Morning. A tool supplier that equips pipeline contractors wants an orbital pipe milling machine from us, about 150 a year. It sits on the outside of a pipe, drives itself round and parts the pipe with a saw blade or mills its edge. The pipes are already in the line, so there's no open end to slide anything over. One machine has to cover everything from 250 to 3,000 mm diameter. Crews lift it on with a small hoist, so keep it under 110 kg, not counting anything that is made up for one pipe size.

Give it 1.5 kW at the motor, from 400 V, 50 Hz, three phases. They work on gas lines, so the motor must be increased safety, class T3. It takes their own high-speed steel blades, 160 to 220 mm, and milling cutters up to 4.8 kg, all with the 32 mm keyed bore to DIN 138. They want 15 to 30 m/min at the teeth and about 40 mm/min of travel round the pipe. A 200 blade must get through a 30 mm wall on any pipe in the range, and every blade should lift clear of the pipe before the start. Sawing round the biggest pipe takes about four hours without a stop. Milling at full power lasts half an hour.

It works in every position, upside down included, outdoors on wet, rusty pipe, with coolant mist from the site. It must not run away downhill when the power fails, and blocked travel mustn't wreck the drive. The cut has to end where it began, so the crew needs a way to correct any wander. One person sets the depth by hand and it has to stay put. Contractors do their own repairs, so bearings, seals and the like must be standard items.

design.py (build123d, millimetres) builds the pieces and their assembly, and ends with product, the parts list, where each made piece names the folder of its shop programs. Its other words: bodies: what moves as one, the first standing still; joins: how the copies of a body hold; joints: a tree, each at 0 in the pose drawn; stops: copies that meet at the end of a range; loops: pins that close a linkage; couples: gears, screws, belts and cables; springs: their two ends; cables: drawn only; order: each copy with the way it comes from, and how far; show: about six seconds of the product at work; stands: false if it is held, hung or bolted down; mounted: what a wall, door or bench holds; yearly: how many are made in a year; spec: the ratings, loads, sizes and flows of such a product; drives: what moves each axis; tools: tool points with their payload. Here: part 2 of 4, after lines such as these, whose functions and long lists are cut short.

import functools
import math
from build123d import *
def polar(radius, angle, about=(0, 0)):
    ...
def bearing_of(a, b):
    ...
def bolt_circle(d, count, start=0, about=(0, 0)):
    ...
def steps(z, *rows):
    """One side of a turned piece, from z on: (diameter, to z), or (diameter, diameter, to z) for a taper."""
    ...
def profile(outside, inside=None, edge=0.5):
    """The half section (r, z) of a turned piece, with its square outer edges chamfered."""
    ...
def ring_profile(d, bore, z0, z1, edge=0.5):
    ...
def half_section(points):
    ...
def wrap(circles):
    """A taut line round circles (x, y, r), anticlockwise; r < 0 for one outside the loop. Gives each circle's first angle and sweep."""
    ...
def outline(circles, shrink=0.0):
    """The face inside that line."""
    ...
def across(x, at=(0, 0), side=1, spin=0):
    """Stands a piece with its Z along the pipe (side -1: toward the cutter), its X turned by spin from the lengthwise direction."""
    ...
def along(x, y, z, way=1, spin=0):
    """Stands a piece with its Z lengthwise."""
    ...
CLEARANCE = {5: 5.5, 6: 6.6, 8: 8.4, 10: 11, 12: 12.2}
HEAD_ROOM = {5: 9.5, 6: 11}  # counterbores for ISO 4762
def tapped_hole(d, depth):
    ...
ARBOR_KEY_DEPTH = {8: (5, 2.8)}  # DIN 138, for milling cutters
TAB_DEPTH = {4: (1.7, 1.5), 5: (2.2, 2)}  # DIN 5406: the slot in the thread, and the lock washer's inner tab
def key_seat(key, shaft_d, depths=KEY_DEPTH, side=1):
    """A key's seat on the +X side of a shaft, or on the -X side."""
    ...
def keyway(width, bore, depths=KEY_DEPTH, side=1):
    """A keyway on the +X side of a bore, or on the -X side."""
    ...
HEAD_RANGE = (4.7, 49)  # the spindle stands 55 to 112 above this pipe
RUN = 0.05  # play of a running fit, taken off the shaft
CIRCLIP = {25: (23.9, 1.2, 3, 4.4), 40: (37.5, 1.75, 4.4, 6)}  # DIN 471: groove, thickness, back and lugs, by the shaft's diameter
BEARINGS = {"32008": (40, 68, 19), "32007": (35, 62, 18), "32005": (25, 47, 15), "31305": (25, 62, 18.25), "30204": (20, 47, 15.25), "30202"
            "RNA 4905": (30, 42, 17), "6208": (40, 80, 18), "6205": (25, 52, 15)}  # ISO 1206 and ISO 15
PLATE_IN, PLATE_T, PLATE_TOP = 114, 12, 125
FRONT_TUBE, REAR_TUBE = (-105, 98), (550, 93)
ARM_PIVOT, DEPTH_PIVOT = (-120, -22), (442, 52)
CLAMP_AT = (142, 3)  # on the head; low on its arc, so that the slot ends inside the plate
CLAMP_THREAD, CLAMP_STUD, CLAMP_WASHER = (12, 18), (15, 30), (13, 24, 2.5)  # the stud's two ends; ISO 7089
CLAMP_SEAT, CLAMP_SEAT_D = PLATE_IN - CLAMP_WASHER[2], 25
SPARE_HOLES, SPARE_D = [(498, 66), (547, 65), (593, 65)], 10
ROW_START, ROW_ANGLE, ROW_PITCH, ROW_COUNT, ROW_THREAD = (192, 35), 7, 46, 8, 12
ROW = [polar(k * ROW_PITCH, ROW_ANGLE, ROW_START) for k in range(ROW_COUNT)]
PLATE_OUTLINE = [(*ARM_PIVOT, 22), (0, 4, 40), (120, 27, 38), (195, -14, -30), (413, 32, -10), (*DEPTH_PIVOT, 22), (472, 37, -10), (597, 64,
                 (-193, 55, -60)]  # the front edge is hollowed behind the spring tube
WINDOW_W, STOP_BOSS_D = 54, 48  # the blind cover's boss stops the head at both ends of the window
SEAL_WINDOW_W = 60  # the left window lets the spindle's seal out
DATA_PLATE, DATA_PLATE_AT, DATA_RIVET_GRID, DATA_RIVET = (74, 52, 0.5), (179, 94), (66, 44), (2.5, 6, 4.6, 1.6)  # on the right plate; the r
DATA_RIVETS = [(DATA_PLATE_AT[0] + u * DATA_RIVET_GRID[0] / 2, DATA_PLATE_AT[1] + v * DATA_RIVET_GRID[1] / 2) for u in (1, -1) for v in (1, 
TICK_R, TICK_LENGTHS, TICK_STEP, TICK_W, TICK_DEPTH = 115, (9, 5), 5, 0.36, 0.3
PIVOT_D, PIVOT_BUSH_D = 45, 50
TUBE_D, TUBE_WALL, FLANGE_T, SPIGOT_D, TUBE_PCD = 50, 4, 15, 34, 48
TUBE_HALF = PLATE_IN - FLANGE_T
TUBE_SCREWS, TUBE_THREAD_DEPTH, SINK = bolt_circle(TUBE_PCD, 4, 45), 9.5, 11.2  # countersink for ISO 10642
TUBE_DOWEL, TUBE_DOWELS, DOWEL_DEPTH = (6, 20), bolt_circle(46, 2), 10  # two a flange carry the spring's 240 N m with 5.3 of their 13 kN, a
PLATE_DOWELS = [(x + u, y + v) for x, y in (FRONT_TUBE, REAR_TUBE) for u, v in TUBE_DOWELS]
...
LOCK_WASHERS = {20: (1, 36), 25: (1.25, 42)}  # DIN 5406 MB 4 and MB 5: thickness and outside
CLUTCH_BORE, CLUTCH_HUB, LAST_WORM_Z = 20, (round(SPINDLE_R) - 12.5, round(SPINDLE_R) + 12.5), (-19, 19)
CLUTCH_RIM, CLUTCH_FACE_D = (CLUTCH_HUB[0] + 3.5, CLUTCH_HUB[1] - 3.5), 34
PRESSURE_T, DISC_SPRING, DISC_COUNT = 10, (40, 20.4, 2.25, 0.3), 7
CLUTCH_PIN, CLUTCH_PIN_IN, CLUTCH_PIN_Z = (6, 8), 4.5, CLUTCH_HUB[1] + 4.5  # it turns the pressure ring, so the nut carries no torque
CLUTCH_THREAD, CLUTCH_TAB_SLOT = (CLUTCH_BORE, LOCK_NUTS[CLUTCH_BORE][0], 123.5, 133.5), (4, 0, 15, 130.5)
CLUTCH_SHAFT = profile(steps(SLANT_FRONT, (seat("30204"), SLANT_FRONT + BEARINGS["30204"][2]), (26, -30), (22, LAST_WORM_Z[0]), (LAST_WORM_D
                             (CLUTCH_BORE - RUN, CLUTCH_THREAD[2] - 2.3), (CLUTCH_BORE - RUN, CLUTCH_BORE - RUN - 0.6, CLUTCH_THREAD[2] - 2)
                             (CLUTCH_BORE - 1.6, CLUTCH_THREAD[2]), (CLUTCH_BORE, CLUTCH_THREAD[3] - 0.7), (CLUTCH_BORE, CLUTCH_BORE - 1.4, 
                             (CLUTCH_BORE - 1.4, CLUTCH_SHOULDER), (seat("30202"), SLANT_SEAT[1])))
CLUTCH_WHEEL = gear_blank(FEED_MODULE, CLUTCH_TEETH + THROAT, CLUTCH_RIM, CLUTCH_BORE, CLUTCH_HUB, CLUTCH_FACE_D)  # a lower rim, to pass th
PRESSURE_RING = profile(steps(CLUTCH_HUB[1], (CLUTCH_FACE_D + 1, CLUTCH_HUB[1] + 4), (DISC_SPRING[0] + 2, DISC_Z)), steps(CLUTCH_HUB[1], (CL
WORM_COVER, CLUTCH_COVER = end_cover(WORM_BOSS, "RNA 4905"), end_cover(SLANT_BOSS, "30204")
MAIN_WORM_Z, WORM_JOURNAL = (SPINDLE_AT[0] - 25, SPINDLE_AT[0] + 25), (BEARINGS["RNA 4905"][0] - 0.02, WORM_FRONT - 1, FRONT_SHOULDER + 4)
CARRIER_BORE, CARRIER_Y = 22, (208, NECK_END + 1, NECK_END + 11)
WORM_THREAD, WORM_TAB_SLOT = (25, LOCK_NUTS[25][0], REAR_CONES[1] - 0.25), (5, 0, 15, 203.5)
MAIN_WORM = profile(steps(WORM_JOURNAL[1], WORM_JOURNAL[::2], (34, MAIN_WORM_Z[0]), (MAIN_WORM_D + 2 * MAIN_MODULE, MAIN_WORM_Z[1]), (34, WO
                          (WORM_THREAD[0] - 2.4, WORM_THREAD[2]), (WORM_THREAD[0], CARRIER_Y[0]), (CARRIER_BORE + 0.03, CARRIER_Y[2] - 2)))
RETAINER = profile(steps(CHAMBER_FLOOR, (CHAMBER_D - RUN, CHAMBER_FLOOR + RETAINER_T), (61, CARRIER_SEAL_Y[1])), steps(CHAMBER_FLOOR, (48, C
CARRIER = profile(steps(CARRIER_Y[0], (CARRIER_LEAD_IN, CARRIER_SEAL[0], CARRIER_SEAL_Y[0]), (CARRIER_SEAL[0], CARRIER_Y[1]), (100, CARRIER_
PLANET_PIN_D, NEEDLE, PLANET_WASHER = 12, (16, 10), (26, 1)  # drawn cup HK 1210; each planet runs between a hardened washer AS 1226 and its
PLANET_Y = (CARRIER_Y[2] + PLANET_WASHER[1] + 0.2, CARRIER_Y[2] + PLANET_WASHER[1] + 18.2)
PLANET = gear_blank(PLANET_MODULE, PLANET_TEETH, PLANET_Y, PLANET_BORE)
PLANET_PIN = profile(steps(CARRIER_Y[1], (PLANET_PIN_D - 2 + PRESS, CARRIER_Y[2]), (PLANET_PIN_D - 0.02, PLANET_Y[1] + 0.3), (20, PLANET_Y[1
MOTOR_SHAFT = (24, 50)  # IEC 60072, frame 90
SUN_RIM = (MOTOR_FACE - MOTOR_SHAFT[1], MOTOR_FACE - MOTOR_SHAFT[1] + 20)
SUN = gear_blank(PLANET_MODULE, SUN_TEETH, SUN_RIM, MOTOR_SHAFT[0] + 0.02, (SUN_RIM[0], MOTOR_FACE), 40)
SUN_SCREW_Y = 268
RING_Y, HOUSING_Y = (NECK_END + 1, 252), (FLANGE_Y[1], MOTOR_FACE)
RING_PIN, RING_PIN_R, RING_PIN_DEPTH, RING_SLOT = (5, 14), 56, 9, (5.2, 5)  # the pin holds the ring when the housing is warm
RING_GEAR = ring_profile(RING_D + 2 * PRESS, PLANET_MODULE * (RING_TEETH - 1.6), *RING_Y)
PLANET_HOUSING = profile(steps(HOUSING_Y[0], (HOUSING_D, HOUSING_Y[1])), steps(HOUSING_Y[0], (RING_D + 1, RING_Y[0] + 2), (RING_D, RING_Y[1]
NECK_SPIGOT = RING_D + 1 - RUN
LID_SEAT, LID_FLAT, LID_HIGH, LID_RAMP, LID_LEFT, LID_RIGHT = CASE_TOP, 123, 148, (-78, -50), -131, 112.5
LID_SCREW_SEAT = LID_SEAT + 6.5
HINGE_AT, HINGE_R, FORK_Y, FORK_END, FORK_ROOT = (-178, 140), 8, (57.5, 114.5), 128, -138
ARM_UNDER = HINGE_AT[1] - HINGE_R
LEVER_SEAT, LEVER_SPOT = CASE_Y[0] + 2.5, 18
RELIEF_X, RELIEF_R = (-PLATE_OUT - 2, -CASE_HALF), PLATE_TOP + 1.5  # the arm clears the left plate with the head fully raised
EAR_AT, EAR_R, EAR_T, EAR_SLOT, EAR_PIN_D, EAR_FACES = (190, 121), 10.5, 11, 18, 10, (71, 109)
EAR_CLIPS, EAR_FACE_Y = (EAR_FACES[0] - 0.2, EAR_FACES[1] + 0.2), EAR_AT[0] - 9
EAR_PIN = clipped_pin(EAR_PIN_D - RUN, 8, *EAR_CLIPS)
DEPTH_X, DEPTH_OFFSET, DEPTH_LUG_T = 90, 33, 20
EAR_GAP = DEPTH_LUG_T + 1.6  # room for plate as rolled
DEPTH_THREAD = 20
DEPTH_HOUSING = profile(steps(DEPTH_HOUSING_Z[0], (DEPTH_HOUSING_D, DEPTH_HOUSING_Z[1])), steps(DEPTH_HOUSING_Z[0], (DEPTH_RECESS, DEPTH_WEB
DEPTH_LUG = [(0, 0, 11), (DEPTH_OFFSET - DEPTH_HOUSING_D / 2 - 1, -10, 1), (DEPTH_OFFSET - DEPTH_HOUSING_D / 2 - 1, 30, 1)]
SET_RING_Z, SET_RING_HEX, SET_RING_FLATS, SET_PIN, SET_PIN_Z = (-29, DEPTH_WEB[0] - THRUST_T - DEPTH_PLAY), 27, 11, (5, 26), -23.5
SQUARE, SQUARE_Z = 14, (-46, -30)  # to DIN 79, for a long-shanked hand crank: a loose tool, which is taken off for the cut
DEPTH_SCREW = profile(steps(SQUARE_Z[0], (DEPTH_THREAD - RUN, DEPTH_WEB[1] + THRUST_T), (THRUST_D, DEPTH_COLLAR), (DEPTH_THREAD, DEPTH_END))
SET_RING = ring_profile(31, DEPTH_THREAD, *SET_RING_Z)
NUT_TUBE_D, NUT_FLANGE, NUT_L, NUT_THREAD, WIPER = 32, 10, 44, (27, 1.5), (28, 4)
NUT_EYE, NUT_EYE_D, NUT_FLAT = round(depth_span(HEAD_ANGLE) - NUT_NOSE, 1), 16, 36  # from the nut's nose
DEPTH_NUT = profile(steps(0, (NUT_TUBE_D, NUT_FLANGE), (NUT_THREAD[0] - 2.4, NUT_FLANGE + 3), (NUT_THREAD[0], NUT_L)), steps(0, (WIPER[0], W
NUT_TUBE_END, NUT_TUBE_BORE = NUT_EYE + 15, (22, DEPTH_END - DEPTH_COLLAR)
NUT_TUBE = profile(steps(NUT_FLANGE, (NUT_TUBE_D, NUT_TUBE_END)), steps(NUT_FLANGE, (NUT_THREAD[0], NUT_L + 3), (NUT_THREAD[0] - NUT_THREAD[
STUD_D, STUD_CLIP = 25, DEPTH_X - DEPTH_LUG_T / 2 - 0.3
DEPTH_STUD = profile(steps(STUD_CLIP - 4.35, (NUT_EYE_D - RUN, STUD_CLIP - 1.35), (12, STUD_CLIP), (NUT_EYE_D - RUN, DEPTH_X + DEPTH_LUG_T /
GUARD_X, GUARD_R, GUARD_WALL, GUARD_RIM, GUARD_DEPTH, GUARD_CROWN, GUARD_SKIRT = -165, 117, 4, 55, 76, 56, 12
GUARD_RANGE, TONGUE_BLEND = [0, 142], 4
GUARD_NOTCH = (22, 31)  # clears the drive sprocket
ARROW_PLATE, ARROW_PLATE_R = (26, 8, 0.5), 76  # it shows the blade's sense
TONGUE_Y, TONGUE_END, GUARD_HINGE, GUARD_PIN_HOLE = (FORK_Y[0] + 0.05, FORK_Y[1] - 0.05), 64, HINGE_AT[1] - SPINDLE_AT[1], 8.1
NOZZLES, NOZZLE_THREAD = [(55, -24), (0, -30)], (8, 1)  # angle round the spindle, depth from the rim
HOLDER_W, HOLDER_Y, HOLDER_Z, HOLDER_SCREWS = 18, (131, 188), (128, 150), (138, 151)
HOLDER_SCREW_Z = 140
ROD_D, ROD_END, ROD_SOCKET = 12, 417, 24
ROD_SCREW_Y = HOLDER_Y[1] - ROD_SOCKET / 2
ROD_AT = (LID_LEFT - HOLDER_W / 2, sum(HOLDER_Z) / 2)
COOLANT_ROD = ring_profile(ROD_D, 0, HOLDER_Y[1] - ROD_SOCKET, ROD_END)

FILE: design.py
# ---------------------------------------------------------------- frame


def side_plate(outer_z, window_w):
    """outer_z: the face that looks outward, with the countersinks."""
    window = [SLANT + a + way * math.degrees((window_w - STOP_BOSS_D - 0.1) / 2 / SPINDLE_R) for a, way in zip(HEAD_RANGE, (1, -1))]
    with BuildPart() as plate:
        with BuildSketch():
            add(outline(PLATE_OUTLINE))
            with BuildLine(mode=Mode.PRIVATE) as path:
                CenterArc((0, 0), SPINDLE_R, window[0], window[1] - window[0])
            SlotArc(path.edge(), window_w, mode=Mode.SUBTRACT)
            with BuildLine(mode=Mode.PRIVATE) as path:
                CenterArc((0, 0), math.hypot(*CLAMP_AT), bearing_of((0, 0), CLAMP_AT) + HEAD_RANGE[0], HEAD_RANGE[1] - HEAD_RANGE[0])
            SlotArc(path.edge(), CLAMP_WASHER[0], mode=Mode.SUBTRACT)
            for d, places in ((PIVOT_BUSH_D, [(0, 0)]), (SPIGOT_D, [FRONT_TUBE, REAR_TUBE]), (ARM_AXLE_D, [ARM_PIVOT]), (STUD_D, [DEPTH_PIVOT]), (SPARE_D, SPARE_HOLES), (ROW_THREAD, ROW), (TUBE_DOWEL[0], PLATE_DOWELS)):
                with Locations(*places):
                    Circle(d / 2, mode=Mode.SUBTRACT)
        extrude(amount=PLATE_T)
        with Locations(*[Location((tube[0] + x, tube[1] + y, outer_z), (0 if outer_z else 180, 0, 0)) for tube in (FRONT_TUBE, REAR_TUBE) for x, y in TUBE_SCREWS]):
            CounterSinkHole(CLEARANCE[5] / 2, SINK / 2, counter_sink_angle=90)
    return plate.part


def scale_ticks():
    """The depth scale beside the window: (angle, length) of each tick."""
    return [(SLANT + HEAD_RANGE[0] + k * TICK_STEP, TICK_LENGTHS[k % 2]) for k in range(9)]


def make_left_plate():
    return side_plate(0, SEAL_WINDOW_W)


def make_right_plate():
    with BuildPart() as plate:
        add(side_plate(PLATE_T, WINDOW_W))
        with BuildSketch(Plane.XY.offset(PLATE_T)):
            for angle, length in scale_ticks():
                with Locations(polar(TICK_R + length / 2, angle)):
                    SlotCenterToCenter(length, TICK_W, angle)
        extrude(amount=-TICK_DEPTH, mode=Mode.SUBTRACT)
        with Locations(*[(*p, PLATE_T) for p in DATA_RIVETS]):
            Hole(DATA_RIVET[0] / 2, DATA_RIVET[1] + 1)
    return plate.part


def turned(points):
    with BuildPart() as piece:
        revolve(half_section(points), Axis.Z)
    return piece.part


def sawn_tube(d, wall, z0, z1):
    return turned(ring_profile(d, d - 2 * wall, z0, z1, 0))


def make_cross_tube():
    return sawn_tube(TUBE_D, TUBE_WALL, -TUBE_HALF, TUBE_HALF)


def make_tube_flange():
    with BuildPart() as flange:
        revolve(half_section(TUBE_FLANGE), Axis.Z)
        with Locations(*[(*p, PLATE_IN) for p in TUBE_SCREWS]):
            tapped_hole(5, TUBE_THREAD_DEPTH)
        with Locations(*[(*p, PLATE_IN) for p in TUBE_DOWELS]):
            Hole(TUBE_DOWEL[0] / 2, DOWEL_DEPTH)
    return flange.part


def make_lug():
    with BuildPart() as lug:
        with BuildSketch():
            add(outline([(LUG_REACH, 0, LUG_R), (11, 25, 2), (11, -25, 2)]))
            Circle(TUBE_D / 2 + 0.1, mode=Mode.SUBTRACT)
            with Locations((LUG_REACH, 0)):
                Circle((PIN_D + WELD_PLAY) / 2, mode=Mode.SUBTRACT)
        extrude(amount=LUG_T)
    return lug.part


# ---------------------------------------------------------------- running gear


def make_bracket():
    with BuildPart() as bracket:
        with BuildSketch():
            add(outline(BRACKET_OUTLINE))
            with GridLocations(ROW_PITCH, 1, 3, 1):
                Circle(CLEARANCE[ROW_THREAD] / 2, mode=Mode.SUBTRACT)
            for at, d in ((BRACKET_WHEEL, BUSH_D), (BRACKET_IDLER, AXLE_D)):
                with Locations(at):
                    Circle(d / 2, mode=Mode.SUBTRACT)
        extrude(amount=PLATE_T)
    return bracket.part


def collar_pin_hole(x, z):
    with Locations((x, 0, z)):
        Cylinder(COLLAR_PIN[0] / 2, COLLAR_PIN[1] + 2, rotation=(90, 0, 0), mode=Mode.SUBTRACT)


def make_running_axle():
    with BuildPart() as axle:
        revolve(half_section(profile(steps(AXLE_COLLAR_X, *RUNNING_AXLE))), Axis.Z)
        with Locations((ECCENTRIC, 0)):
            add(turned(profile(steps(-RUNNING_AXLE_END, *ECCENTRIC_JOURNAL))))
        with BuildSketch(Plane.XY.offset(TRACK_HEX_X[0])):
            Circle(RUNNING_AXLE_D)
            RegularPolygon(TRACK_HEX / 2, 6, major_radius=False, mode=Mode.SUBTRACT)
        extrude(amount=TRACK_HEX_X[1] - TRACK_HEX_X[0], mode=Mode.SUBTRACT)
        collar_pin_hole(0, COLLAR_PIN_X)
        collar_pin_hole(ECCENTRIC, -COLLAR_PIN_X)
        with Locations(*[Location((x, 0, -RUNNING_AXLE_END), (180, 0, 0)) for x in TRACK_MARKS]):
            Hole(TRACK_MARK_D / 2, TRACK_MARK_D)
    return axle.part


def make_tracking_spacer():
    return turned(TRACKING_SPACER)


def make_wheel_collar():
    with BuildPart() as collar:
        revolve(half_section(WHEEL_COLLAR), Axis.Z)
        collar_pin_hole(0, COLLAR_PIN_X)
    return collar.part


def make_rear_wheel():
    return turned(REAR_WHEEL)


def make_drive_wheel():
    return turned(DRIVE_WHEEL)


def end_threads(*ends):
    with Locations(*[Location((0, 0, z), (0 if z > 0 else 180, 0, 0)) for z in ends]):
        tapped_hole(*END_THREAD)


def make_idler_axle():
    with BuildPart() as axle:
        revolve(half_section(IDLER_AXLE), Axis.Z)
        end_threads(-AXLE_END, AXLE_END)
    return axle.part


def make_end_washer():
    return turned(END_WASHER)


def tooth_gap():
    """One gap of a sprocket to ISO 606, on +X: flank, seat, flank, each as three points."""
    start = polar(GAP_SEAT_R, 180 - GAP_HALF_ANGLE, (PITCH_R, 0))
    centre = polar(GAP_FLANK_R, 180 - GAP_HALF_ANGLE, start)
    rising = [polar(GAP_FLANK_R, -GAP_HALF_ANGLE + turn, centre) for turn in (0, 10, 20)]
    return rising[::-1], [start, (PITCH_R - GAP_SEAT_R, 0), (start[0], -start[1])], [(x, -y) for x, y in rising]


def sprocket(points):
    arcs = tooth_gap()
    with BuildPart() as wheel:
        revolve(half_section(points), Axis.Z)
        with BuildSketch(mode=Mode.PRIVATE) as gap:
            with BuildLine():
                for arc in arcs:
                    ThreePointArc(*arc)
                Line(arcs[2][2], arcs[0][0])
            make_face()
        with BuildSketch(Plane.XY.offset(SPROCKET_OUT)):
            with PolarLocations(0, TEETH):
                add(gap.sketch)
        extrude(amount=-30, mode=Mode.SUBTRACT)
    return wheel.part


def make_drive_sprocket():
    with BuildPart() as wheel:
        add(sprocket(DRIVE_SPROCKET))
        keyway(SPROCKET_KEY[0], SPROCKET_BORE)
    return wheel.part


def make_idler():
    return sprocket(IDLER)


@functools.cache
def chain_pins():
    """The pins of one chain: round the pipe, over the rear idler, under the drive sprocket and over the tension idler."""
    wheels = [(*PIPE_AT, CHAIN_R), (*REAR_IDLER_AT, PITCH_R), (0, 0, -PITCH_R), (*TENSION_IDLER_AT, PITCH_R)]
    arcs, runs = wrap(wheels), []
    for k, ((x, y, r), (first, sweep)) in enumerate(zip(wheels, arcs)):
        runs.append((math.radians(sweep) / (2 * math.asin(CHAIN_PITCH / 2 / r)), lambda t, c=(x, y), r=r, a=first, b=sweep: polar(r, a + b * t, c)))
        a, b = polar(r, first + sweep, (x, y)), polar(wheels[(k + 1) % 4][2], first + sweep, wheels[(k + 1) % 4])
        runs.append((math.dist(a, b) / CHAIN_PITCH, lambda t, a=a, b=b: (a[0] + (b[0] - a[0]) * t, a[1] + (b[1] - a[1]) * t)))
    total = sum(n for n, _ in runs)
    count = 2 * round(total / 2)
    runs[0] = (runs[0][0] + count - total, runs[0][1])
    pins, done = [], 0
    for n, point in runs:
        pins += [point((k - done) / n) for k in range(count) if done <= k < done + n]
        done += n
    return pins


def sprocket_phase(centre):
    return bearing_of(centre, min(chain_pins(), key=lambda p: math.dist(p, centre)))


def make_chain():
    ends, link_w = [(-CHAIN_PITCH / 2, 0), (CHAIN_PITCH / 2, 0)], CHAIN_INNER + 2 * INNER_PLATE

    def plate(height):
        waist = math.sqrt((height / 2 + WAIST_R) ** 2 - (CHAIN_PITCH / 2) ** 2)
        x, y = polar(height / 2, bearing_of(ends[1], (0, waist)), ends[1])
        half = [((x, -y), ((CHAIN_PITCH + height) / 2, 0), (x, y)), ((x, y), (0, waist - WAIST_R), (-x, y))]
        return Face(Wire([Edge.make_three_point_arc(*[(way * u, way * v) for u, v in arc]) for way in (1, -1) for arc in half]))

    def pins_of(d, z0, z1):
        return [Solid.make_cylinder(d / 2, abs(z1 - z0), Plane((*end, min(z0, z1)))) for end in ends]

    with BuildPart() as inner:
        for z in (-link_w / 2, CHAIN_INNER / 2):
            extrude(Pos(Z=z) * plate(LINK_H), amount=INNER_PLATE, dir=(0, 0, 1))
        add(pins_of(ROLLER_D, -CHAIN_INNER / 2, CHAIN_INNER / 2))
    with BuildPart() as outer:
        extrude(plate(LINK_H - 1), amount=(STRAND_PITCH - link_w) / 2, both=True)
        for side in (1, -1):
            extrude(Pos(Z=side * (STRAND_PITCH + link_w) / 2) * plate(LINK_H - 1), amount=OUTER_PLATE, dir=(0, 0, side))
            add(pins_of(CHAIN_PIN_D, side * (CHAIN_PIN_L / 2 - 2), side * CHAIN_PIN_L / 2))
    pins, links = chain_pins(), []
    for k, (a, b) in enumerate(zip(pins, pins[1:] + pins[:1])):
        place = Location(((a[0] + b[0]) / 2, (a[1] + b[1]) / 2), bearing_of(a, b))
        links += [place * s for s in outer.solids()] if k % 2 else [place * Pos(Z=z * STRAND_PITCH / 2) * inner.solid() for z in (1, -1)]
    return links[0].fuse(*links[1:], glue=True)


# ---------------------------------------------------------------- tensioners


def arm_plate(circles, holes):
    with BuildPart() as plate:
        with BuildSketch():
            add(outline(circles))
            for at, d in holes:
                with Locations(at):
                    Circle(d / 2, mode=Mode.SUBTRACT)
        extrude(amount=ARM_T)
    return plate.part


ARM_HOLES = [((0, 0), ARM_AXLE_D), (ARM_IDLER, AXLE_D), (ARM_EYE, PIN_D)]  # reamed in line through the welded arm, with its outer plate in the same jig


def make_arm_plate():
    return arm_plate(ARM_OUTLINE, ARM_HOLES)


def make_arm_link():
    return arm_plate(LINK_OUTLINE, ARM_HOLES[:2])


def make_arm_sleeve():
    return sawn_tube(*ARM_SLEEVE)


def make_arm_axle():
    with BuildPart() as axle:
        revolve(half_section(ARM_AXLE), Axis.Z)
        end_threads(AXLE_END)
    return axle.part


def make_tension_axle():
    return turned(TENSION_AXLE)


def make_eye_rod():
    return turned(EYE_ROD)


def make_eye_pin():
    return turned(EYE_PIN)


def make_eye_spacer():
    return sawn_tube(*EYE_SPACER)


def make_eyebolt():
    """The upper one has a left-hand thread, the lower one a right-hand thread."""
    with BuildPart() as bolt:
        revolve(half_section(ring_profile(EYE_THREAD, 0, 0, EYE_SHANK, 1)), Axis.Z)
        Sphere(EYE_BALL / 2)
        Box(EYE_BALL + 2, EYE_W, 3 * EYE_SHANK, mode=Mode.INTERSECT)
        Cylinder(PIN_D / 2, EYE_BALL, rotation=(90, 0, 0), mode=Mode.SUBTRACT)
    return bolt.part


def make_spring_tube():
    with BuildPart() as tube:
        revolve(half_section(SPRING_TUBE), Axis.Z)
        with BuildSketch(Plane((CAN_D / 2, 0, POINTER_Z + sum(POINTER_SLOT) / 2), (0, 0, 1), (1, 0, 0))):
            SlotCenterToCenter(POINTER_SLOT[1] - POINTER_SLOT[0], POINTER_D + 0.2)
        extrude(amount=-8, mode=Mode.SUBTRACT)
    return tube.part


def make_spring_cap():
    with BuildPart() as cap:
        revolve(half_section(SPRING_CAP), Axis.Z)
        with BuildSketch(Plane.XY.offset(CAP_Z[0])):
            Circle(CAN_D / 2)
            RegularPolygon(CAP_HEX / 2, 6, major_radius=False, mode=Mode.SUBTRACT)
        extrude(amount=CAP_Z[1] - CAP_Z[0], mode=Mode.SUBTRACT)
    return cap.part


def make_piston():
    with BuildPart() as piston:
        revolve(half_section(PISTON), Axis.Z)
        with Locations(Location((CAN_BORE / 2, 0, POINTER_Z), (0, 90, 0))):
            Hole(POINTER_D / 2, CAN_BORE / 2 - POINTER_IN + 1)
    return piston.part


def make_tension_spring():
    return turned(ring_profile(SPRING_D, SPRING_D - 2 * SPRING_WIRE, 0, SPRING_FITTED, 0))


# ---------------------------------------------------------------- gear case and lid


def drafted(circles, x0, x1, shrink=0.0):
    """A body along x that narrows both ways from the parting, which runs through the main worm."""
    with BuildPart() as body:
        loft([Plane.YZ.offset(x) * outline(circles, shrink + abs(x - WORM_X) * math.tan(math.radians(DRAFT))) for x in (x0, WORM_X, x1)], ruled=True)
    return body.part


def round_body(place, *side):
    return place * turned(profile(steps(*side), edge=0))


def blended(body, boss, radius):
    """A cast body with a boss, and a blend where they meet."""
    with BuildPart() as both:
        add(body)
        add(boss)
        fillet(new_edges(body, boss, combined=both.part), radius)
    return both.part


@functools.cache
def case_room():
    """The oil room as its core forms it."""
    with BuildPart() as room:
        add(drafted(CASE_OUTLINE, -CASE_INNER, CASE_INNER, CASE_WALL))
        split(bisect_by=Plane.XY.offset(CASE_CEILING), keep=Keep.BOTTOM)
        fillet([e for end in room.faces().filter_by(Plane.YZ) for e in end.edges()], 3)
        with BuildSketch(Plane.XY.offset(CASE_CEILING - 10)):
            with Locations((sum(OPENING_X) / 2, sum(OPENING_Y) / 2)):
                RectangleRounded(OPENING_X[1] - OPENING_X[0], OPENING_Y[1] - OPENING_Y[0], 8)
        extrude(amount=70)
        wall = CASE_INNER + 1
        add(round_body(across(0, SPINDLE_AT), -wall, (98, 80, LEFT_BOSS_END)), mode=Mode.SUBTRACT)
        add(round_body(across(0, SPINDLE_AT), RIGHT_BOSS_END, (72, 100, wall)), mode=Mode.SUBTRACT)
        for side in (1, -1):
            add(round_body(across(0, side=side), FEED_BOSS_END, (72, 76, wall)), mode=Mode.SUBTRACT)
            add(round_body(across(0, CLAMP_AT, side), FEED_BOSS_END, (*CLAMP_BOSS, wall)), mode=Mode.SUBTRACT)
        add(round_body(WORM_AXIS, WORM_BOSS_END - 10, (WORM_BOSS + 8, FRONT_SHOULDER + 5)), mode=Mode.SUBTRACT)
        add(round_body(SLANT_AXIS, SLANT_SEAT[0], (SLANT_SEAT_BOSS, 180)), mode=Mode.SUBTRACT)
    return room.part


def case_outside(stock=0.0):
    """The case before it is cored and bored, with stock on the faces that are machined."""
    with BuildPart() as case:
        add(blended(drafted(CASE_OUTLINE, -CASE_HALF - stock, CASE_HALF + stock), round_body(SLANT_AXIS, SLANT_BOSS_END - stock, (SLANT_BOSS, 46)), SLANT_BLEND))
        under_boss = extrude(Plane.YZ.offset(WORM_X) * outline(CASE_OUTLINE, 0.8), amount=40, both=True, mode=Mode.PRIVATE)
        add(blended(under_boss, round_body(WORM_AXIS, WORM_BOSS_END, (WORM_BOSS, 60)), WORM_BLEND))
        if stock:
            add(round_body(WORM_AXIS, WORM_BOSS_END - stock, (WORM_BOSS, WORM_BOSS_END)))
        add(round_body(PLUG_AXIS, PLUG_FACE - stock, (PLUG_BOSS, -40)))
        split(bisect_by=Plane.XY.offset(CASE_TOP + stock), keep=Keep.BOTTOM)
        add(round_body(WORM_AXIS, CASE_Y[1] - 4, (NECK_D, FLANGE_Y[0] - 6), (NECK_D, FLANGE_BACK_D, FLANGE_Y[0] - CASE_STOCK), (FLANGE_BACK_D, FLANGE_Y[0] - stock),
                       (HOUSING_D + 2 * stock, FLANGE_Y[1] + stock), (NECK_SPIGOT + 2 * stock, NECK_END + stock)))
    return case.part


def make_gear_case():
    with BuildPart() as case:
        add(case_outside())
        add(case_room(), mode=Mode.SUBTRACT)
        with Locations((0, CASE_Y[1] + 0.5, CASE_TOP)):
            Box(3 * CASE_HALF, 30, 40, align=(Align.CENTER, Align.MAX, Align.MIN), mode=Mode.SUBTRACT)
        face = CASE_HALF + 1
        add(round_body(across(0, SPINDLE_AT), -face, (SPINDLE_COVER_D, -COVER_SEAT), (BEARINGS["32008"][1], LEFT_BEARINGS[1]), (SHOULDER_D, LEFT_BOSS_END + 1)), mode=Mode.SUBTRACT)
        add(round_body(across(0, SPINDLE_AT), RIGHT_BOSS_END - 1, (BEARINGS["32007"][1], COVER_SEAT), (SPINDLE_COVER_D, face)), mode=Mode.SUBTRACT)
        for side in (1, -1):
            add(round_body(across(0, side=side), FEED_BOSS_END - 1, (BEARINGS["32005"][1], COVER_SEAT), (TRUNNION_D, face)), mode=Mode.SUBTRACT)
            with Locations(*cover_screws(COVER_SEAT, side, SPINDLE_AT, SPINDLE_SCREWS), *cover_screws(COVER_SEAT, side, (0, 0), TRUNNION_SCREWS)):
                tapped_hole(*COVER_THREAD)
            add(round_body(across(0, CLAMP_AT, side), CLAMP_SEAT, (CLAMP_SEAT_D, face)), mode=Mode.SUBTRACT)
            with Locations(across(side * CLAMP_SEAT, CLAMP_AT, side)):
                tapped_hole(*CLAMP_THREAD)
        add(round_body(WORM_AXIS, WORM_BOSS_END - 20, (WORM_BOSS + 1, WORM_BOSS_END), (BEARINGS["RNA 4905"][1], FRONT_SHOULDER), (FRONT_SHOULDER_D, OPENING_Y[0] + 1)), mode=Mode.SUBTRACT)
        add(round_body(WORM_AXIS, OPENING_Y[1] - 1, (REAR_SHOULDER_D, REAR_BEARINGS[0]), (BEARINGS["31305"][1], CHAMBER_FLOOR), (CHAMBER_D, NECK_END + 1)), mode=Mode.SUBTRACT)
        add(round_body(SLANT_AXIS, SLANT_BOSS_END - 1, (BEARINGS["30204"][1], 40)), mode=Mode.SUBTRACT)
        add(round_body(SLANT_AXIS, SLANT_SEAT[0] - 1, (BEARINGS["30202"][1], SLANT_SEAT[1]), (SLANT_RELIEF[0], SLANT_SEAT[1] + SLANT_RELIEF[1])), mode=Mode.SUBTRACT)
        with Locations(*face_screws(WORM_AXIS, WORM_BOSS_END, WORM_SCREWS, -1), *face_screws(SLANT_AXIS, SLANT_BOSS_END, SLANT_SCREWS, -1), *face_screws(WORM_AXIS, CHAMBER_FLOOR, RETAINER_SCREWS)):
            tapped_hole(*COVER_THREAD)
        with Locations(*face_screws(WORM_AXIS, FLANGE_Y[1], MOTOR_SCREWS)):
            Hole(CLEARANCE[6] / 2, FLANGE_Y[1] - FLANGE_Y[0])
        with Locations(WORM_AXIS * Pos(RING_PIN_R, 0, NECK_END)):
            Hole(RING_PIN[0] / 2, RING_PIN_DEPTH + 1)
        with Locations(*face_screws(PLUG_AXIS, PLUG_FACE, [(0, 0)], -1)):
            Hole(PLUG_THREAD[0] / 2, 16)
        with Locations(*[(*p, CASE_TOP) for p in LID_SCREWS]):
            tapped_hole(*LID_THREAD)
    return case.part


def cover_screws(x, side, centre, pattern):
    return [across(side * x, (centre[0] + u, centre[1] + v), side) for u, v in pattern]


def face_screws(axis, z, pattern, way=1):
    return [axis * Location((*p, z), (0 if way > 0 else 180, 0, 0)) for p in pattern]


def fork_slot():
    """The room between the prongs that carry the guard."""
    return outline([(HINGE_AT[0] - 25, FORK_Y[0] + 7, 7), (-158, FORK_Y[0] + 7, 7), (FORK_ROOT - 7, 73, 7), (FORK_ROOT - 7, 99, 7), (-158, FORK_Y[1] - 7, 7), (HINGE_AT[0] - 25, FORK_Y[1] - 7, 7)])


def lid_pocket():
    """The air room under the lid's high end"""
    with BuildPart() as pocket:
        with BuildSketch(Plane.XY.offset(LID_SEAT - LID_STOCK)):
            with Locations((-72, sum(OPENING_Y) / 2)):
                RectangleRounded(32, OPENING_Y[1] - OPENING_Y[0], 8)
        extrude(amount=18, taper=8)
        fillet(pocket.faces().sort_by(Axis.Z)[-1].edges(), 3)
    return pocket.part

def lid_casting():
    """The lid with the guard's arm and the depth screw's ears, before they are machined."""
    stock, tip, (front, rear) = LID_STOCK, HINGE_AT[0] - HINGE_R, CASE_Y
    parting = LID_SEAT - stock
    ear = (DEPTH_X - DEPTH_LUG_T / 2 - EAR_T, DEPTH_X + DEPTH_LUG_T / 2 + EAR_T)
    with BuildPart() as lid:
        with BuildSketch(Plane.XY.offset(parting)):
            Polygon((LID_RIGHT, front), (LID_RIGHT, EAR_AT[0] + EAR_R), (ear[0], EAR_AT[0] + EAR_R), (ear[0], rear + 20), (37, rear), (LID_LEFT - stock, rear), (LID_LEFT - stock, FORK_END), (tip - 0.6, FORK_END), (tip - 0.6, front), align=None)
            add(offset(fork_slot(), -stock, mode=Mode.PRIVATE), mode=Mode.SUBTRACT)
        extrude(amount=LID_HIGH - parting, taper=DRAFT)
        with BuildSketch(Plane.XZ) as top:
            Polygon((LID_RAMP[0], LID_HIGH), (LID_RAMP[1], LID_FLAT), (2 * LID_RIGHT, LID_FLAT), (2 * LID_RIGHT, LID_HIGH + 5), (LID_RAMP[0], LID_HIGH + 5), align=None)
            fillet(top.vertices().sort_by(Axis.Y)[:2].sort_by(Axis.X)[0], 12)
            with Locations((tip - 1, HINGE_AT[1])):
                Rectangle(HINGE_R + 1, HINGE_R + 1, align=(Align.MIN, Align.MIN))
            with Locations(HINGE_AT):
                Circle(HINGE_R, mode=Mode.SUBTRACT)
        extrude(amount=-250, mode=Mode.SUBTRACT)
        with BuildSketch(Plane.YZ.offset(ear[0] + 0.3)):
            add(outline([(rear - 6, LID_FLAT - 4, 3), (*EAR_AT, EAR_R - 0.3)]))
        extrude(amount=ear[1] - ear[0] - 0.3)
        add(lid_pocket(), mode=Mode.SUBTRACT)
    return lid.part


def make_lid():
    with BuildPart() as lid:
        add(lid_casting())
        split(bisect_by=Plane.XY.offset(LID_SEAT))
        with BuildSketch(Plane.XY.offset(LID_SEAT)):
            add(fork_slot())
            with Locations((DEPTH_X, EAR_AT[0] - EAR_SLOT + 25)):
                RectangleRounded(EAR_GAP, 50, 5)
            with Locations((LID_LEFT - 3, HOLDER_Y[0] + 25)):
                SlotCenterToCenter(50, 6, 90)
            with Locations((EAR_FACES[0] - 5, EAR_FACE_Y + 15), (EAR_FACES[1] + 5, EAR_FACE_Y + 15)):
                SlotCenterToCenter(30, 10, 90)
        extrude(amount=LID_HIGH, mode=Mode.SUBTRACT)
        with BuildSketch(Plane.XZ):
            Polygon((-CASE_HALF, ARM_UNDER), (HINGE_AT[0], ARM_UNDER), HINGE_AT, (HINGE_AT[0] - 20, HINGE_AT[1]), (HINGE_AT[0] - 20, LID_SEAT - 1), (-CASE_HALF, LID_SEAT - 1), align=None)
            with Locations(HINGE_AT):
                Circle(HINGE_R, mode=Mode.SUBTRACT)
        extrude(amount=-250, mode=Mode.SUBTRACT)
        with Locations(Rot(X=-HEAD_RANGE[1]) * Pos(RELIEF_X[0], -100, RELIEF_R)):
            Box(RELIEF_X[1] - RELIEF_X[0], 100, 30, align=(Align.MIN, Align.MIN, Align.MAX), mode=Mode.SUBTRACT)
        with Locations(across(LID_RIGHT + 1, EAR_AT)):
            Hole(EAR_PIN_D / 2, 48)
        with Locations(*[(*p, LID_HIGH) for p in LID_SCREWS]):
            CounterBoreHole(CLEARANCE[6] / 2, HEAD_ROOM[6] / 2, LID_HIGH - LID_SCREW_SEAT)
        add(round_body(along(HINGE_AT[0], 0, HINGE_AT[1]), CASE_Y[0] - 1, (LEVER_SPOT, LEVER_SEAT), (CLEARANCE[8], FORK_Y[1] - 1), (8, FORK_END + 1)), mode=Mode.SUBTRACT)
        with Locations(*[across(LID_LEFT, (y, HOLDER_SCREW_Z), -1) for y in HOLDER_SCREWS]):
            tapped_hole(*COVER_THREAD)
    return lid.part


def screwed_cover(points, pattern, sunk_from=None):
    with BuildPart() as cover:
        revolve(half_section(points), Axis.Z)
        with Locations(*[(*p, sunk_from or 0) for p in pattern]):
            if sunk_from:
                CounterBoreHole(CLEARANCE[5] / 2, HEAD_ROOM[5] / 2, sunk_from - COVER_SCREW_SEAT)
            else:
                Cylinder(CLEARANCE[5] / 2, 1000, mode=Mode.SUBTRACT)
    return cover.part


def make_seal_cover():
    return screwed_cover(SEAL_COVER, SPINDLE_SCREWS, PLATE_IN)


def make_blind_cover():
    return screwed_cover(BLIND_COVER, SPINDLE_SCREWS, PLATE_IN)


def make_trunnion():
    return screwed_cover(TRUNNION, TRUNNION_SCREWS, PLATE_IN)


def make_worm_cover():
    return screwed_cover(WORM_COVER, WORM_SCREWS)


def make_clutch_cover():
    return screwed_cover(CLUTCH_COVER, SLANT_SCREWS)


def make_bearing_retainer():
    return screwed_cover(RETAINER, RETAINER_SCREWS)


def make_planetary_housing():
    with BuildPart() as housing:
        revolve(half_section(PLANET_HOUSING), Axis.Z)
        with Locations(*[(*p, MOTOR_FACE) for p in MOTOR_SCREWS]):
            Hole(CLEARANCE[6] / 2)
        with Locations(PLANET_PLUG * Pos(Z=HOUSING_D / 2 - PLANET_PLUG_FACE)):
            CounterBoreHole(PLUG_THREAD[0] / 2, PLUG_SPOT_D / 2, HOUSING_D / 2 - PLANET_PLUG_FACE, 25)
    return housing.part


# ---------------------------------------------------------------- gears and shafts


def flank(module, teeth, r, thinner):
    """Half the angle that a 20 degree involute tooth spans at radius r."""
    base = module * teeth / 2 * math.cos(math.radians(20))
    involute = lambda a: math.tan(a) - a
    return math.degrees((math.pi * module / 2 - thinner) / (module * teeth) + involute(math.radians(20)) - involute(math.acos(min(base / r, 1))))


def tooth_form(module, teeth, root, tip, thinner):
    """The outline of a gear with a tooth on +X."""
    start = max(root, module * teeth / 2 * math.cos(math.radians(20)))
    side = [(r, flank(module, teeth, r, thinner)) for r in (start + (tip - start) * (k / 5) ** 1.5 for k in range(6))]
    edges = []
    for turn in (360 * k / teeth for k in range(teeth)):
        up, down = [polar(r, turn - a) for r, a in side], [polar(r, turn + a) for r, a in side[::-1]]
        feet = [polar(root, turn + a) for a in (-side[0][1], side[0][1], 180 / teeth, 360 / teeth - side[0][1])]
        edges += [Edge.make_spline([Vector(*p) for p in points]) for points in (up, down)]
        edges += [Edge.make_three_point_arc(up[-1], polar(tip, turn), down[0]), Edge.make_three_point_arc(*feet[1:])]
        edges += [Edge.make_line(feet[0], up[0]), Edge.make_line(down[-1], feet[1])] if start > root else []
    return Face(Wire(edges))


def gear(blank, module, teeth, rim, backlash):
    """A blank with its spur teeth."""
    r = module * teeth / 2
    with BuildPart() as toothed:
        extrude(Pos(Z=rim[0] - 1) * tooth_form(module, teeth, r - 1.25 * module, r + 1.1 * module, backlash), amount=rim[1] - rim[0] + 2, dir=(0, 0, 1))
        Cylinder(r - 1.25 * module - 0.3, 1000)
    with BuildPart() as wheel:
        revolve(half_section(blank), Axis.Z)
        add(toothed.part, mode=Mode.INTERSECT)
    return wheel.part


def throat(stage):
    """The cove in a worm wheel's rim: the worm's distance, and the cove's radius."""
    module, teeth, shift, worm_d = stage[:4]
    return module * (teeth / 2 + shift) + worm_d / 2, worm_d / 2 - module


def space_foot(stage, z, addendum=1):
    """The radius in a worm wheel to which the worm's tip reaches, z beside the wheel's middle."""
    module, _, _, worm_d, _ = stage
    return throat(stage)[0] - math.sqrt((worm_d / 2 + addendum * module) ** 2 - z**2)


def space_flank(stage, r, z, side=1):
    """The point at radius r of a flank of the tooth space on +X: the furthest that the worm's thread reaches there as it rolls through."""
    module, teeth, _, worm_d, starts = stage
    centres, in_mesh = throat(stage)[0], math.acos(space_foot(stage, z, HOB_ADDENDUM) / r)

    def reached(angle):
        under = centres - r * math.cos(angle)
        half_thread = math.pi * module / 4 + WORM_BACKLASH / 2 - (math.hypot(under, z) - worm_d / 2) * math.tan(math.radians(20))
        advance = side * starts * module / 2 * math.atan2(z, under)
        return angle + (half_thread + advance - r * math.sin(angle)) / (module * teeth / 2)

    return polar(r, side * math.degrees(max(reached(in_mesh * k / 60) for k in range(-60, 61))))


def tooth_space(stage, z, top):
    """That space in section, z beside the wheel's middle and up to the radius top: two flanks and a round root."""
    foot = space_foot(stage, z)
    a, b = ([Vector(*space_flank(stage, foot + (top - foot) * k / 12, z, side), z) for k in range(13)] for side in (1, -1))
    root, out = (a[0] + b[0]) / 2 - Vector(ROOT_ROUND * stage[0], 0), Vector(3, 0)
    flanks = [Edge.make_spline(points, parameters=list(range(13))) for points in (a, b)]
    return Face(Wire([*flanks, Edge.make_three_point_arc(a[0], root, b[0]), *Wire.make_polygon([a[-1], a[-1] + out, b[-1] + out, b[-1]], close=False).edges()]))


def worm_wheel(blank, stage, rim):
    """A throated wheel with a tooth on +X. Its flanks are the worm's envelope, and bear on it in lines across the rim."""
    # Such teeth are plunge-hobbed and their worms ground; here the hob's form is milled with a ball cutter, the worm is polished, and the pair is run in
    teeth, middle, reach, top = stage[1], sum(rim) / 2, (rim[1] - rim[0]) / 2 + 0.3, max(r for r, _ in blank) + 0.6
    with BuildPart() as space:
        loft([tooth_space(stage, reach * k / 5, top) for k in range(-5, 6)])
    with BuildPart() as wheel:
        revolve(half_section(blank), Axis.Z)
        with Locations((0, 0, middle)):
            Torus(*throat(stage), mode=Mode.SUBTRACT)
        for k in range(teeth):
            add(Location((0, 0, middle), 360 * (k + 0.5) / teeth) * space.part, mode=Mode.SUBTRACT, clean=False)
    return wheel.part


def worm(blank, module, d, span, starts=1, left=False):
    """A blank with a ZA worm thread; in the middle of the span a gap lies on +X."""
    lead, root, tip, middle = math.pi * module * starts, d / 2 - 1.2 * module, d / 2 + module + 0.5, sum(span) / 2
    half = lambda r: math.pi * module / 4 + (r - d / 2) * math.tan(math.radians(20))
    gap = half_section([(root, -half(root)), (tip, -half(tip)), (tip, half(tip)), (root, half(root))])
    groove = Solid.sweep(gap, Wire([Edge.make_helix(lead, lead, d / 2, lefthand=left)]), is_frenet=True)
    turns = math.ceil((span[1] - middle + module) / lead)
    with BuildPart() as shaft:
        revolve(half_section(blank), Axis.Z)
        for k in range(-turns, turns):
            for start in range(starts):
                add(Location((0, 0, middle + k * lead), 360 * start / starts) * groove, mode=Mode.SUBTRACT, clean=False)
    return shaft.part


def make_sun():
    with BuildPart() as sun:
        add(gear(SUN, PLANET_MODULE, SUN_TEETH, SUN_RIM, SPUR_BACKLASH))
        keyway(MOTOR_KEY[0], MOTOR_SHAFT[0])
        with Locations(Location((-20, 0, SUN_SCREW_Y), (0, -90, 0))):
            Hole(3, 10)
    return sun.part


def make_planet():
    return gear(PLANET, PLANET_MODULE, PLANET_TEETH, PLANET_Y, SPUR_BACKLASH)


def ring_teeth():
    return tooth_form(PLANET_MODULE, RING_TEETH, PLANET_MODULE * (RING_TEETH / 2 - 1), PLANET_MODULE * (RING_TEETH / 2 + 1.25), -2 * SPUR_BACKLASH)


def make_ring_gear():
    with BuildPart() as ring:
        revolve(half_section(RING_GEAR), Axis.Z)
        extrude(Pos(Z=RING_Y[0]) * ring_teeth(), amount=RING_Y[1] - RING_Y[0], dir=(0, 0, 1), mode=Mode.SUBTRACT)
        with Locations((RING_PIN_R, 0, RING_Y[0])):
            Box(20, RING_SLOT[0], 2 * RING_SLOT[1], mode=Mode.SUBTRACT)
    return ring.part


def make_carrier():
    with BuildPart() as carrier:
        revolve(half_section(CARRIER), Axis.Z)
        keyway(CARRIER_KEY[0], CARRIER_BORE)
        with Locations(*[(*p, CARRIER_Y[2]) for p in bolt_circle(PLANET_PCD, 3)]):
            Hole(PLANET_PIN_D / 2 - 1)
    return carrier.part


def make_planet_pin():
    return turned(PLANET_PIN)


def make_main_worm():
    with BuildPart() as shaft:
        add(worm(MAIN_WORM, MAIN_MODULE, MAIN_WORM_D, MAIN_WORM_Z))
        key_seat(CARRIER_KEY, CARRIER_BORE)
        key_seat(WORM_TAB_SLOT, WORM_THREAD[0], TAB_DEPTH)
    return shaft.part


def make_main_wheel():
    with BuildPart() as wheel:
        add(worm_wheel(MAIN_WHEEL, MAIN_STAGE, MAIN_RIM))
        for side in (1, -1):
            keyway(SPINDLE_KEY[0], SPINDLE_D, side=side)
    return wheel.part


def make_feed_worm():
    with BuildPart() as sleeve:
        add(worm(FEED_WORM, FEED_MODULE, FEED_WORM_D, FEED_WORM_Z, FEED_STARTS, left=True))
        for side in (1, -1):
            keyway(SPINDLE_KEY[0], SPINDLE_D, side=side)
    return sleeve.part


def make_clutch_wheel():
    return worm_wheel(CLUTCH_WHEEL, CLUTCH_STAGE, CLUTCH_RIM)


def make_clutch_shaft():
    with BuildPart() as shaft:
        add(worm(CLUTCH_SHAFT, FEED_MODULE, LAST_WORM_D, LAST_WORM_Z))
        with Locations(Location((CLUTCH_BORE / 2, 0, CLUTCH_PIN_Z), (0, 90, 0))):
            Hole(CLUTCH_PIN[0] / 2, CLUTCH_BORE / 2 - CLUTCH_PIN_IN + 0.5)
        key_seat(CLUTCH_TAB_SLOT, CLUTCH_BORE, TAB_DEPTH)
    return shaft.part


def make_pressure_ring():
    with BuildPart() as ring:
        revolve(half_section(PRESSURE_RING), Axis.Z)
        keyway(CLUTCH_PIN[0], CLUTCH_BORE)
    return ring.part


def make_feed_wheel():
    with BuildPart() as wheel:
        add(worm_wheel(FEED_WHEEL, FEED_STAGE, FEED_RIM))
        keyway(FEED_KEY[0], FEED_SHAFT_D)
    return wheel.part


def make_feed_shaft():
    with BuildPart() as shaft:
        revolve(half_section(FEED_SHAFT), Axis.Z)
        key_seat(FEED_KEY, FEED_SHAFT_D)
        for side in (1, -1):
            key_seat((*SPROCKET_KEY[:3], side * SPROCKET_KEY[3]), SPROCKET_BORE)
        end_threads(-FEED_SHAFT_END, FEED_SHAFT_END)
    return shaft.part


def make_feed_spacer():
    return turned(FEED_SPACER)


def make_spindle():
    with BuildPart() as spindle:
        revolve(half_section(SPINDLE), Axis.Z)
        for side in (1, -1):
            key_seat(SPINDLE_KEY, SPINDLE_D, side=side)
        key_seat(CUTTER_KEY, ARBOR_D, ARBOR_KEY_DEPTH)
        end_threads(RIGHT_BEARINGS[1] - 0.5)
    return spindle.part


def make_spindle_spacer():
    return turned(SPINDLE_SPACER)


def make_cone_spacer():
    return turned(CONE_SPACER)


def make_cup_spacer():
    return turned(CUP_SPACER)


def make_cutter_ring():
    with BuildPart() as ring:
        revolve(half_section(CUTTER_RING), Axis.Z)
        keyway(CUTTER_KEY[0], ARBOR_D, ARBOR_KEY_DEPTH)
    return ring.part


# ---------------------------------------------------------------- depth screw


def make_depth_housing():
    return turned(DEPTH_HOUSING)


def make_depth_lug():
    with BuildPart() as lug:
        with BuildSketch():
            add(outline(DEPTH_LUG))
            Circle((EAR_PIN_D + 0.1) / 2, mode=Mode.SUBTRACT)
        extrude(amount=DEPTH_LUG_T)
    return lug.part


def make_ear_pin():
    return turned(EAR_PIN)


def cross_pin_hole():
    with Locations((0, 0, SET_PIN_Z)):
        Cylinder(SET_PIN[0] / 2, 40, rotation=(0, 90, 0), mode=Mode.SUBTRACT)


def make_depth_screw():
    with BuildPart() as screw:
        revolve(half_section(DEPTH_SCREW), Axis.Z)
        with BuildSketch(Plane.XY.offset(SQUARE_Z[0])):
            Circle(DEPTH_THREAD)
            Rectangle(SQUARE, SQUARE, mode=Mode.SUBTRACT)
        extrude(amount=SQUARE_Z[1] - SQUARE_Z[0], mode=Mode.SUBTRACT)
        cross_pin_hole()
    return screw.part


def make_set_ring():
    with BuildPart() as ring:
        revolve(half_section(SET_RING), Axis.Z)
        with BuildSketch(Plane.XY.offset(SET_RING_Z[0])):
            Circle(SET_RING_HEX)
            RegularPolygon(SET_RING_HEX / 2, 6, major_radius=False, rotation=30, mode=Mode.SUBTRACT)
        extrude(amount=SET_RING_FLATS, mode=Mode.SUBTRACT)
        cross_pin_hole()
    return ring.part


def make_depth_nut():
    return turned(DEPTH_NUT)


def make_nut_tube():
    with BuildPart() as tube:
        revolve(half_section(NUT_TUBE), Axis.Z)
        with Locations(*[(0, side * (DEPTH_LUG_T / 2 + 5), NUT_TUBE_END - NUT_FLAT) for side in (1, -1)]):
            Box(NUT_TUBE_D, 10, NUT_FLAT, align=(Align.CENTER, Align.CENTER, Align.MIN), mode=Mode.SUBTRACT)
        with Locations((0, 0, NUT_EYE)):
            Cylinder(NUT_EYE_D / 2, NUT_TUBE_D, rotation=(90, 0, 0), mode=Mode.SUBTRACT)
    return tube.part


def make_depth_stud():
    return turned(DEPTH_STUD)


# ---------------------------------------------------------------- guard and coolant kit


def guard_dome(inset):
    """Half a dished drum with a straight skirt; the rim lies at z = 0."""
    with BuildPart() as dome:
        with BuildSketch(Plane.XZ) as half:
            Polygon((0, 0), (0, inset - GUARD_DEPTH), (GUARD_CROWN, inset - GUARD_DEPTH), (GUARD_R - inset - 1.5, inset - GUARD_RIM - 0.2 * inset), (GUARD_R - inset, 0), align=None)
            fillet([v for v in half.vertices() if v.X > GUARD_CROWN + 1 and v.Y < -1], 9 - inset)
            fillet([v for v in half.vertices() if abs(v.X - GUARD_CROWN) < 0.1], 80 - inset)
        revolve(half.sketch, Axis.Z, 180)
        extrude(dome.faces().filter_by(Plane.XZ), amount=GUARD_SKIRT)
    return dome.part


def guard_casting():
    y, middle, width = GUARD_HINGE, sum(TONGUE_Y) / 2 - SPINDLE_AT[0], TONGUE_Y[1] - TONGUE_Y[0] + 2 * GUARD_STOCK
    with BuildPart() as tongue:
        with BuildSketch(Plane.YZ.offset(middle)):
            add(outline([(y - 24, 1, 1), (y - 24, 8 - TONGUE_END, 1), (y - 11, 28 - TONGUE_END, 18), (y + HINGE_R - 1, 1, 1)]))
        extrude(amount=width, both=True)
        with BuildSketch():
            with Locations((middle, y)):
                Rectangle(width, 80)
        extrude(amount=-TONGUE_END, taper=DRAFT, mode=Mode.INTERSECT)
    with BuildPart() as guard:
        add(blended(guard_dome(0), tongue.part, TONGUE_BLEND))
        with BuildSketch():  # the heel, which stops under the fork
            with Locations((middle, y - HINGE_R + GUARD_STOCK - 10)):
                Rectangle(width + 16, 20)
        extrude(amount=-12, taper=3)
        add(guard_dome(GUARD_WALL), mode=Mode.SUBTRACT)
        with Locations((-GUARD_R, GUARD_NOTCH[0], -GUARD_NOTCH[1])):
            Box(40, 60, 40, align=(Align.CENTER, Align.MAX, Align.MIN), mode=Mode.SUBTRACT)
    return guard.part


def nozzle_places():
    return [Rot(Z=angle) * Location((GUARD_R, 0, z), (0, 90, 0)) for angle, z in NOZZLES]


def make_guard():
    with BuildPart() as guard:
        add(guard_casting())
        with Locations(*[(y - SPINDLE_AT[0] + way * 8, GUARD_HINGE - HINGE_R, 0) for y, way in zip(TONGUE_Y, (-1, 1))]):
            Box(16, 30, 3 * TONGUE_END, align=(Align.CENTER, Align.MIN, Align.CENTER), mode=Mode.SUBTRACT)
        with Locations((0, GUARD_HINGE, HINGE_AT[0] - GUARD_X)):
            Cylinder(GUARD_PIN_HOLE / 2, 100, rotation=(0, 90, 0), mode=Mode.SUBTRACT)
        with Locations(*nozzle_places()):
            Hole(NOZZLE_THREAD[0] / 2, 8)
    return guard.part


def make_rod_holder():
    with BuildPart() as holder:
        with Locations((LID_LEFT, HOLDER_Y[0], HOLDER_Z[0])):
            Box(HOLDER_W, HOLDER_Y[1] - HOLDER_Y[0], HOLDER_Z[1] - HOLDER_Z[0], align=(Align.MAX, Align.MIN, Align.MIN))
        with Locations(*[across(LID_LEFT - HOLDER_W, (y, HOLDER_SCREW_Z), -1) for y in HOLDER_SCREWS]):
            CounterBoreHole(CLEARANCE[5] / 2, HEAD_ROOM[5] / 2, 6.5)
        with Locations(along(ROD_AT[0], HOLDER_Y[1], ROD_AT[1])):
            Hole(ROD_D / 2 + RUN, ROD_SOCKET)
        with Locations((ROD_AT[0], ROD_SCREW_Y, HOLDER_Z[1])):
            Hole(2.5, HOLDER_Z[1] - ROD_AT[1])
    return holder.part


def make_coolant_rod():
    return turned(COOLANT_ROD)


# ---------------------------------------------------------------- bought parts


def hexagon(af, z0, z1):
    """A hexagon with its corners turned off."""
    with BuildPart() as head:
        with BuildSketch(Plane.XY.offset(z0)):
            RegularPolygon(af / 2, 6, major_radius=False)
        extrude(amount=z1 - z0)
        c = min(0.06 * af, (z1 - z0) / 4)
        revolve(half_section(profile(steps(z0, (af, 1.2 * af, z0 + c), (1.2 * af, z1 - c), (1.2 * af, af, z1)), edge=0)), Axis.Z, mode=Mode.INTERSECT)
    return head.part


def hex_socket(af, z, depth):
    with BuildSketch(Plane.XY.offset(z)) as socket:
        RegularPolygon(af / 2, 6, major_radius=False)
    extrude(socket.sketch, amount=-depth, mode=Mode.SUBTRACT)


def make_cap_screw(d, length):
    head, af = {5: (8.5, 4), 6: (10, 5)}[d]
    with BuildPart() as screw:
        revolve(half_section(profile(steps(-length, (d, 0), (head, d - 0.5), (head, head - 0.9, d)), edge=0)), Axis.Z)
        hex_socket(af, d, 0.55 * d)
    return screw.part


def make_sunk_screw(d, length):
    with BuildPart() as screw:
        revolve(half_section(profile(steps(-length, (d, (d - SINK) / 2), (d, SINK, 0)), edge=0)), Axis.Z)
        hex_socket(3, 0, 2.2)
    return screw.part


def make_hex_bolt(d, length):
    af, height = {10: (16, 6.4), 12: (18, 7.5)}[d]
    with BuildPart() as bolt:
        revolve(half_section(ring_profile(d, 0, -length, 1, 0.6)), Axis.Z)
        add(hexagon(af, 0, height))
    return bolt.part


def make_set_screw(d, length):
    with BuildPart() as screw:
        revolve(half_section(ring_profile(d, 0, -length, 0, 0.6)), Axis.Z)
        hex_socket(d / 2, 0, 0.39 * length)
    return screw.part


def make_nut(d, af, height):
    with BuildPart() as nut:
        add(hexagon(af, 0, height))
        Cylinder(d / 2, 3 * height, mode=Mode.SUBTRACT)
    return nut.part


def make_clip(groove):
    outside, t = CLIP[groove]
    with BuildPart() as clip:
        with BuildSketch():
            Circle(outside / 2)
            Circle(groove / 2, mode=Mode.SUBTRACT)
            Rectangle(outside, 0.85 * groove, align=(Align.MIN, Align.CENTER), mode=Mode.SUBTRACT)
        extrude(amount=t)
    return clip.part


def make_circlip(shaft_d):
    groove, t, back, lug = CIRCLIP[shaft_d]
    r = groove / 2
    with BuildPart() as clip:
        with BuildSketch():
            with Locations((-back / 4, 0)):
                Circle(r + 0.75 * back)
            with Locations((r + 0.45 * lug, 0.75 * lug), (r + 0.45 * lug, -0.75 * lug)):
                Circle(lug / 2)
                Circle(0.19 * lug, mode=Mode.SUBTRACT)
            Circle(r, mode=Mode.SUBTRACT)
            Rectangle(2 * r, 0.54 * lug, align=(Align.MIN, Align.CENTER), mode=Mode.SUBTRACT)
        extrude(amount=t)
    return clip.part


def make_shim(bore, outside, t=SHIM):
    return turned(ring_profile(outside - 0.1, bore + 0.1, 0, t, 0))

def make_o_ring(bearing):
    with BuildPart() as ring:
        Torus((o_ring_bore(bearing) + O_RING) / 2, O_RING / 2)
    return ring.part


def make_lock_nut(d):
    _, outside, height, slot = LOCK_NUTS[d]
    with BuildPart() as nut:
        revolve(half_section(profile(steps(0, (outside - 6, outside, 2), (outside, height)), steps(0, (d, height)))), Axis.Z)
        with PolarLocations(outside / 2, 4):
            Box(4, slot, 3 * height, mode=Mode.SUBTRACT)
    return nut.part


def make_lock_washer(d):
    """Its inner tab lies in the shaft's slot, and one of its outer tabs is bent up into the nut's."""
    (t, outside), (_, nut_d, height, slot) = LOCK_WASHERS[d], LOCK_NUTS[d]
    with BuildPart() as washer:
        with BuildSketch():
            Circle(nut_d / 2 - 3)
            with PolarLocations(outside / 2, 10, 360 / 11, 3600 / 11):
                Rectangle(7, slot - 0.2, align=(Align.MAX, Align.CENTER))
            Circle(d / 2 + RUN, mode=Mode.SUBTRACT)
            with Locations((d / 2 - TAB_DEPTH[slot][1], 0)):
                Rectangle((nut_d - d) / 2 + TAB_DEPTH[slot][1] - 1, slot - 0.2, align=(Align.MIN, Align.CENTER))
        extrude(amount=t)
        with Locations((nut_d / 2 - 1.9, 0)):
            Box(t, slot - 0.2, height - 1, align=(Align.MIN, Align.CENTER, Align.MIN))
    return washer.part


def make_rating_plate():
    with BuildPart() as plate:
        with BuildSketch():
            RectangleRounded(*CASE_PLATE[:2], 2)
        extrude(amount=CASE_PLATE[2])
    return plate.part


def make_data_plate():
    with BuildPart() as plate:
        with BuildSketch():
            RectangleRounded(*DATA_PLATE[:2], 3)
            with GridLocations(*DATA_RIVET_GRID, 2, 2):
                Circle(DATA_RIVET[0] / 2 + 0.15, mode=Mode.SUBTRACT)
        extrude(amount=DATA_PLATE[2])
    return plate.part


def make_plate_rivet():
    d, length, head, height = DATA_RIVET
    with BuildPart() as rivet:
        revolve(half_section(profile(steps(-length, (d - 0.6, d, 0.6 - length), (d, 0), (head, height)), edge=0)), Axis.Z)
        fillet(rivet.edges().sort_by(Axis.Z)[-1], height - 0.2)
    return rivet.part


def make_arrow_plate():
    """It follows the guard's dished face."""
    with BuildPart() as plate:
        with BuildSketch(Plane.XY.offset(-GUARD_RIM)):
            with Locations((0, ARROW_PLATE_R)):
                RectangleRounded(*ARROW_PLATE[:2], 1.5)
        extrude(amount=GUARD_RIM - GUARD_DEPTH)
        add(Pos(Z=-ARROW_PLATE[2]) * guard_dome(0), mode=Mode.INTERSECT)
        add(guard_dome(0), mode=Mode.SUBTRACT)
    return plate.part


def make_disc_spring():
    outside, bore, t, cone = DISC_SPRING
    return turned([(bore / 2, cone), (outside / 2, 0), (outside / 2, t), (bore / 2, t + cone)])


def make_dowel(d, length):
    return turned(ring_profile(d, 0, 0, length, d / 10))


def make_spring_pin(d, length):
    with BuildPart() as pin:
        revolve(half_section(ring_profile(d, 0.6 * d, 0, length, 0.4)), Axis.Z)
        Box(d / 10, d, 3 * length, align=(Align.CENTER, Align.MIN, Align.CENTER), mode=Mode.SUBTRACT)
    return pin.part


def make_bush(bore, d, length, edge=0.5):
    return turned(ring_profile(d, bore, 0, length, edge))


def make_key(key):
    with BuildPart() as piece:
        with BuildSketch(Plane((0, 0, 0), (0, 0, 1), (1, 0, 0))):
            SlotOverall(key[2], key[0])
        extrude(amount=key[1])
    return piece.part
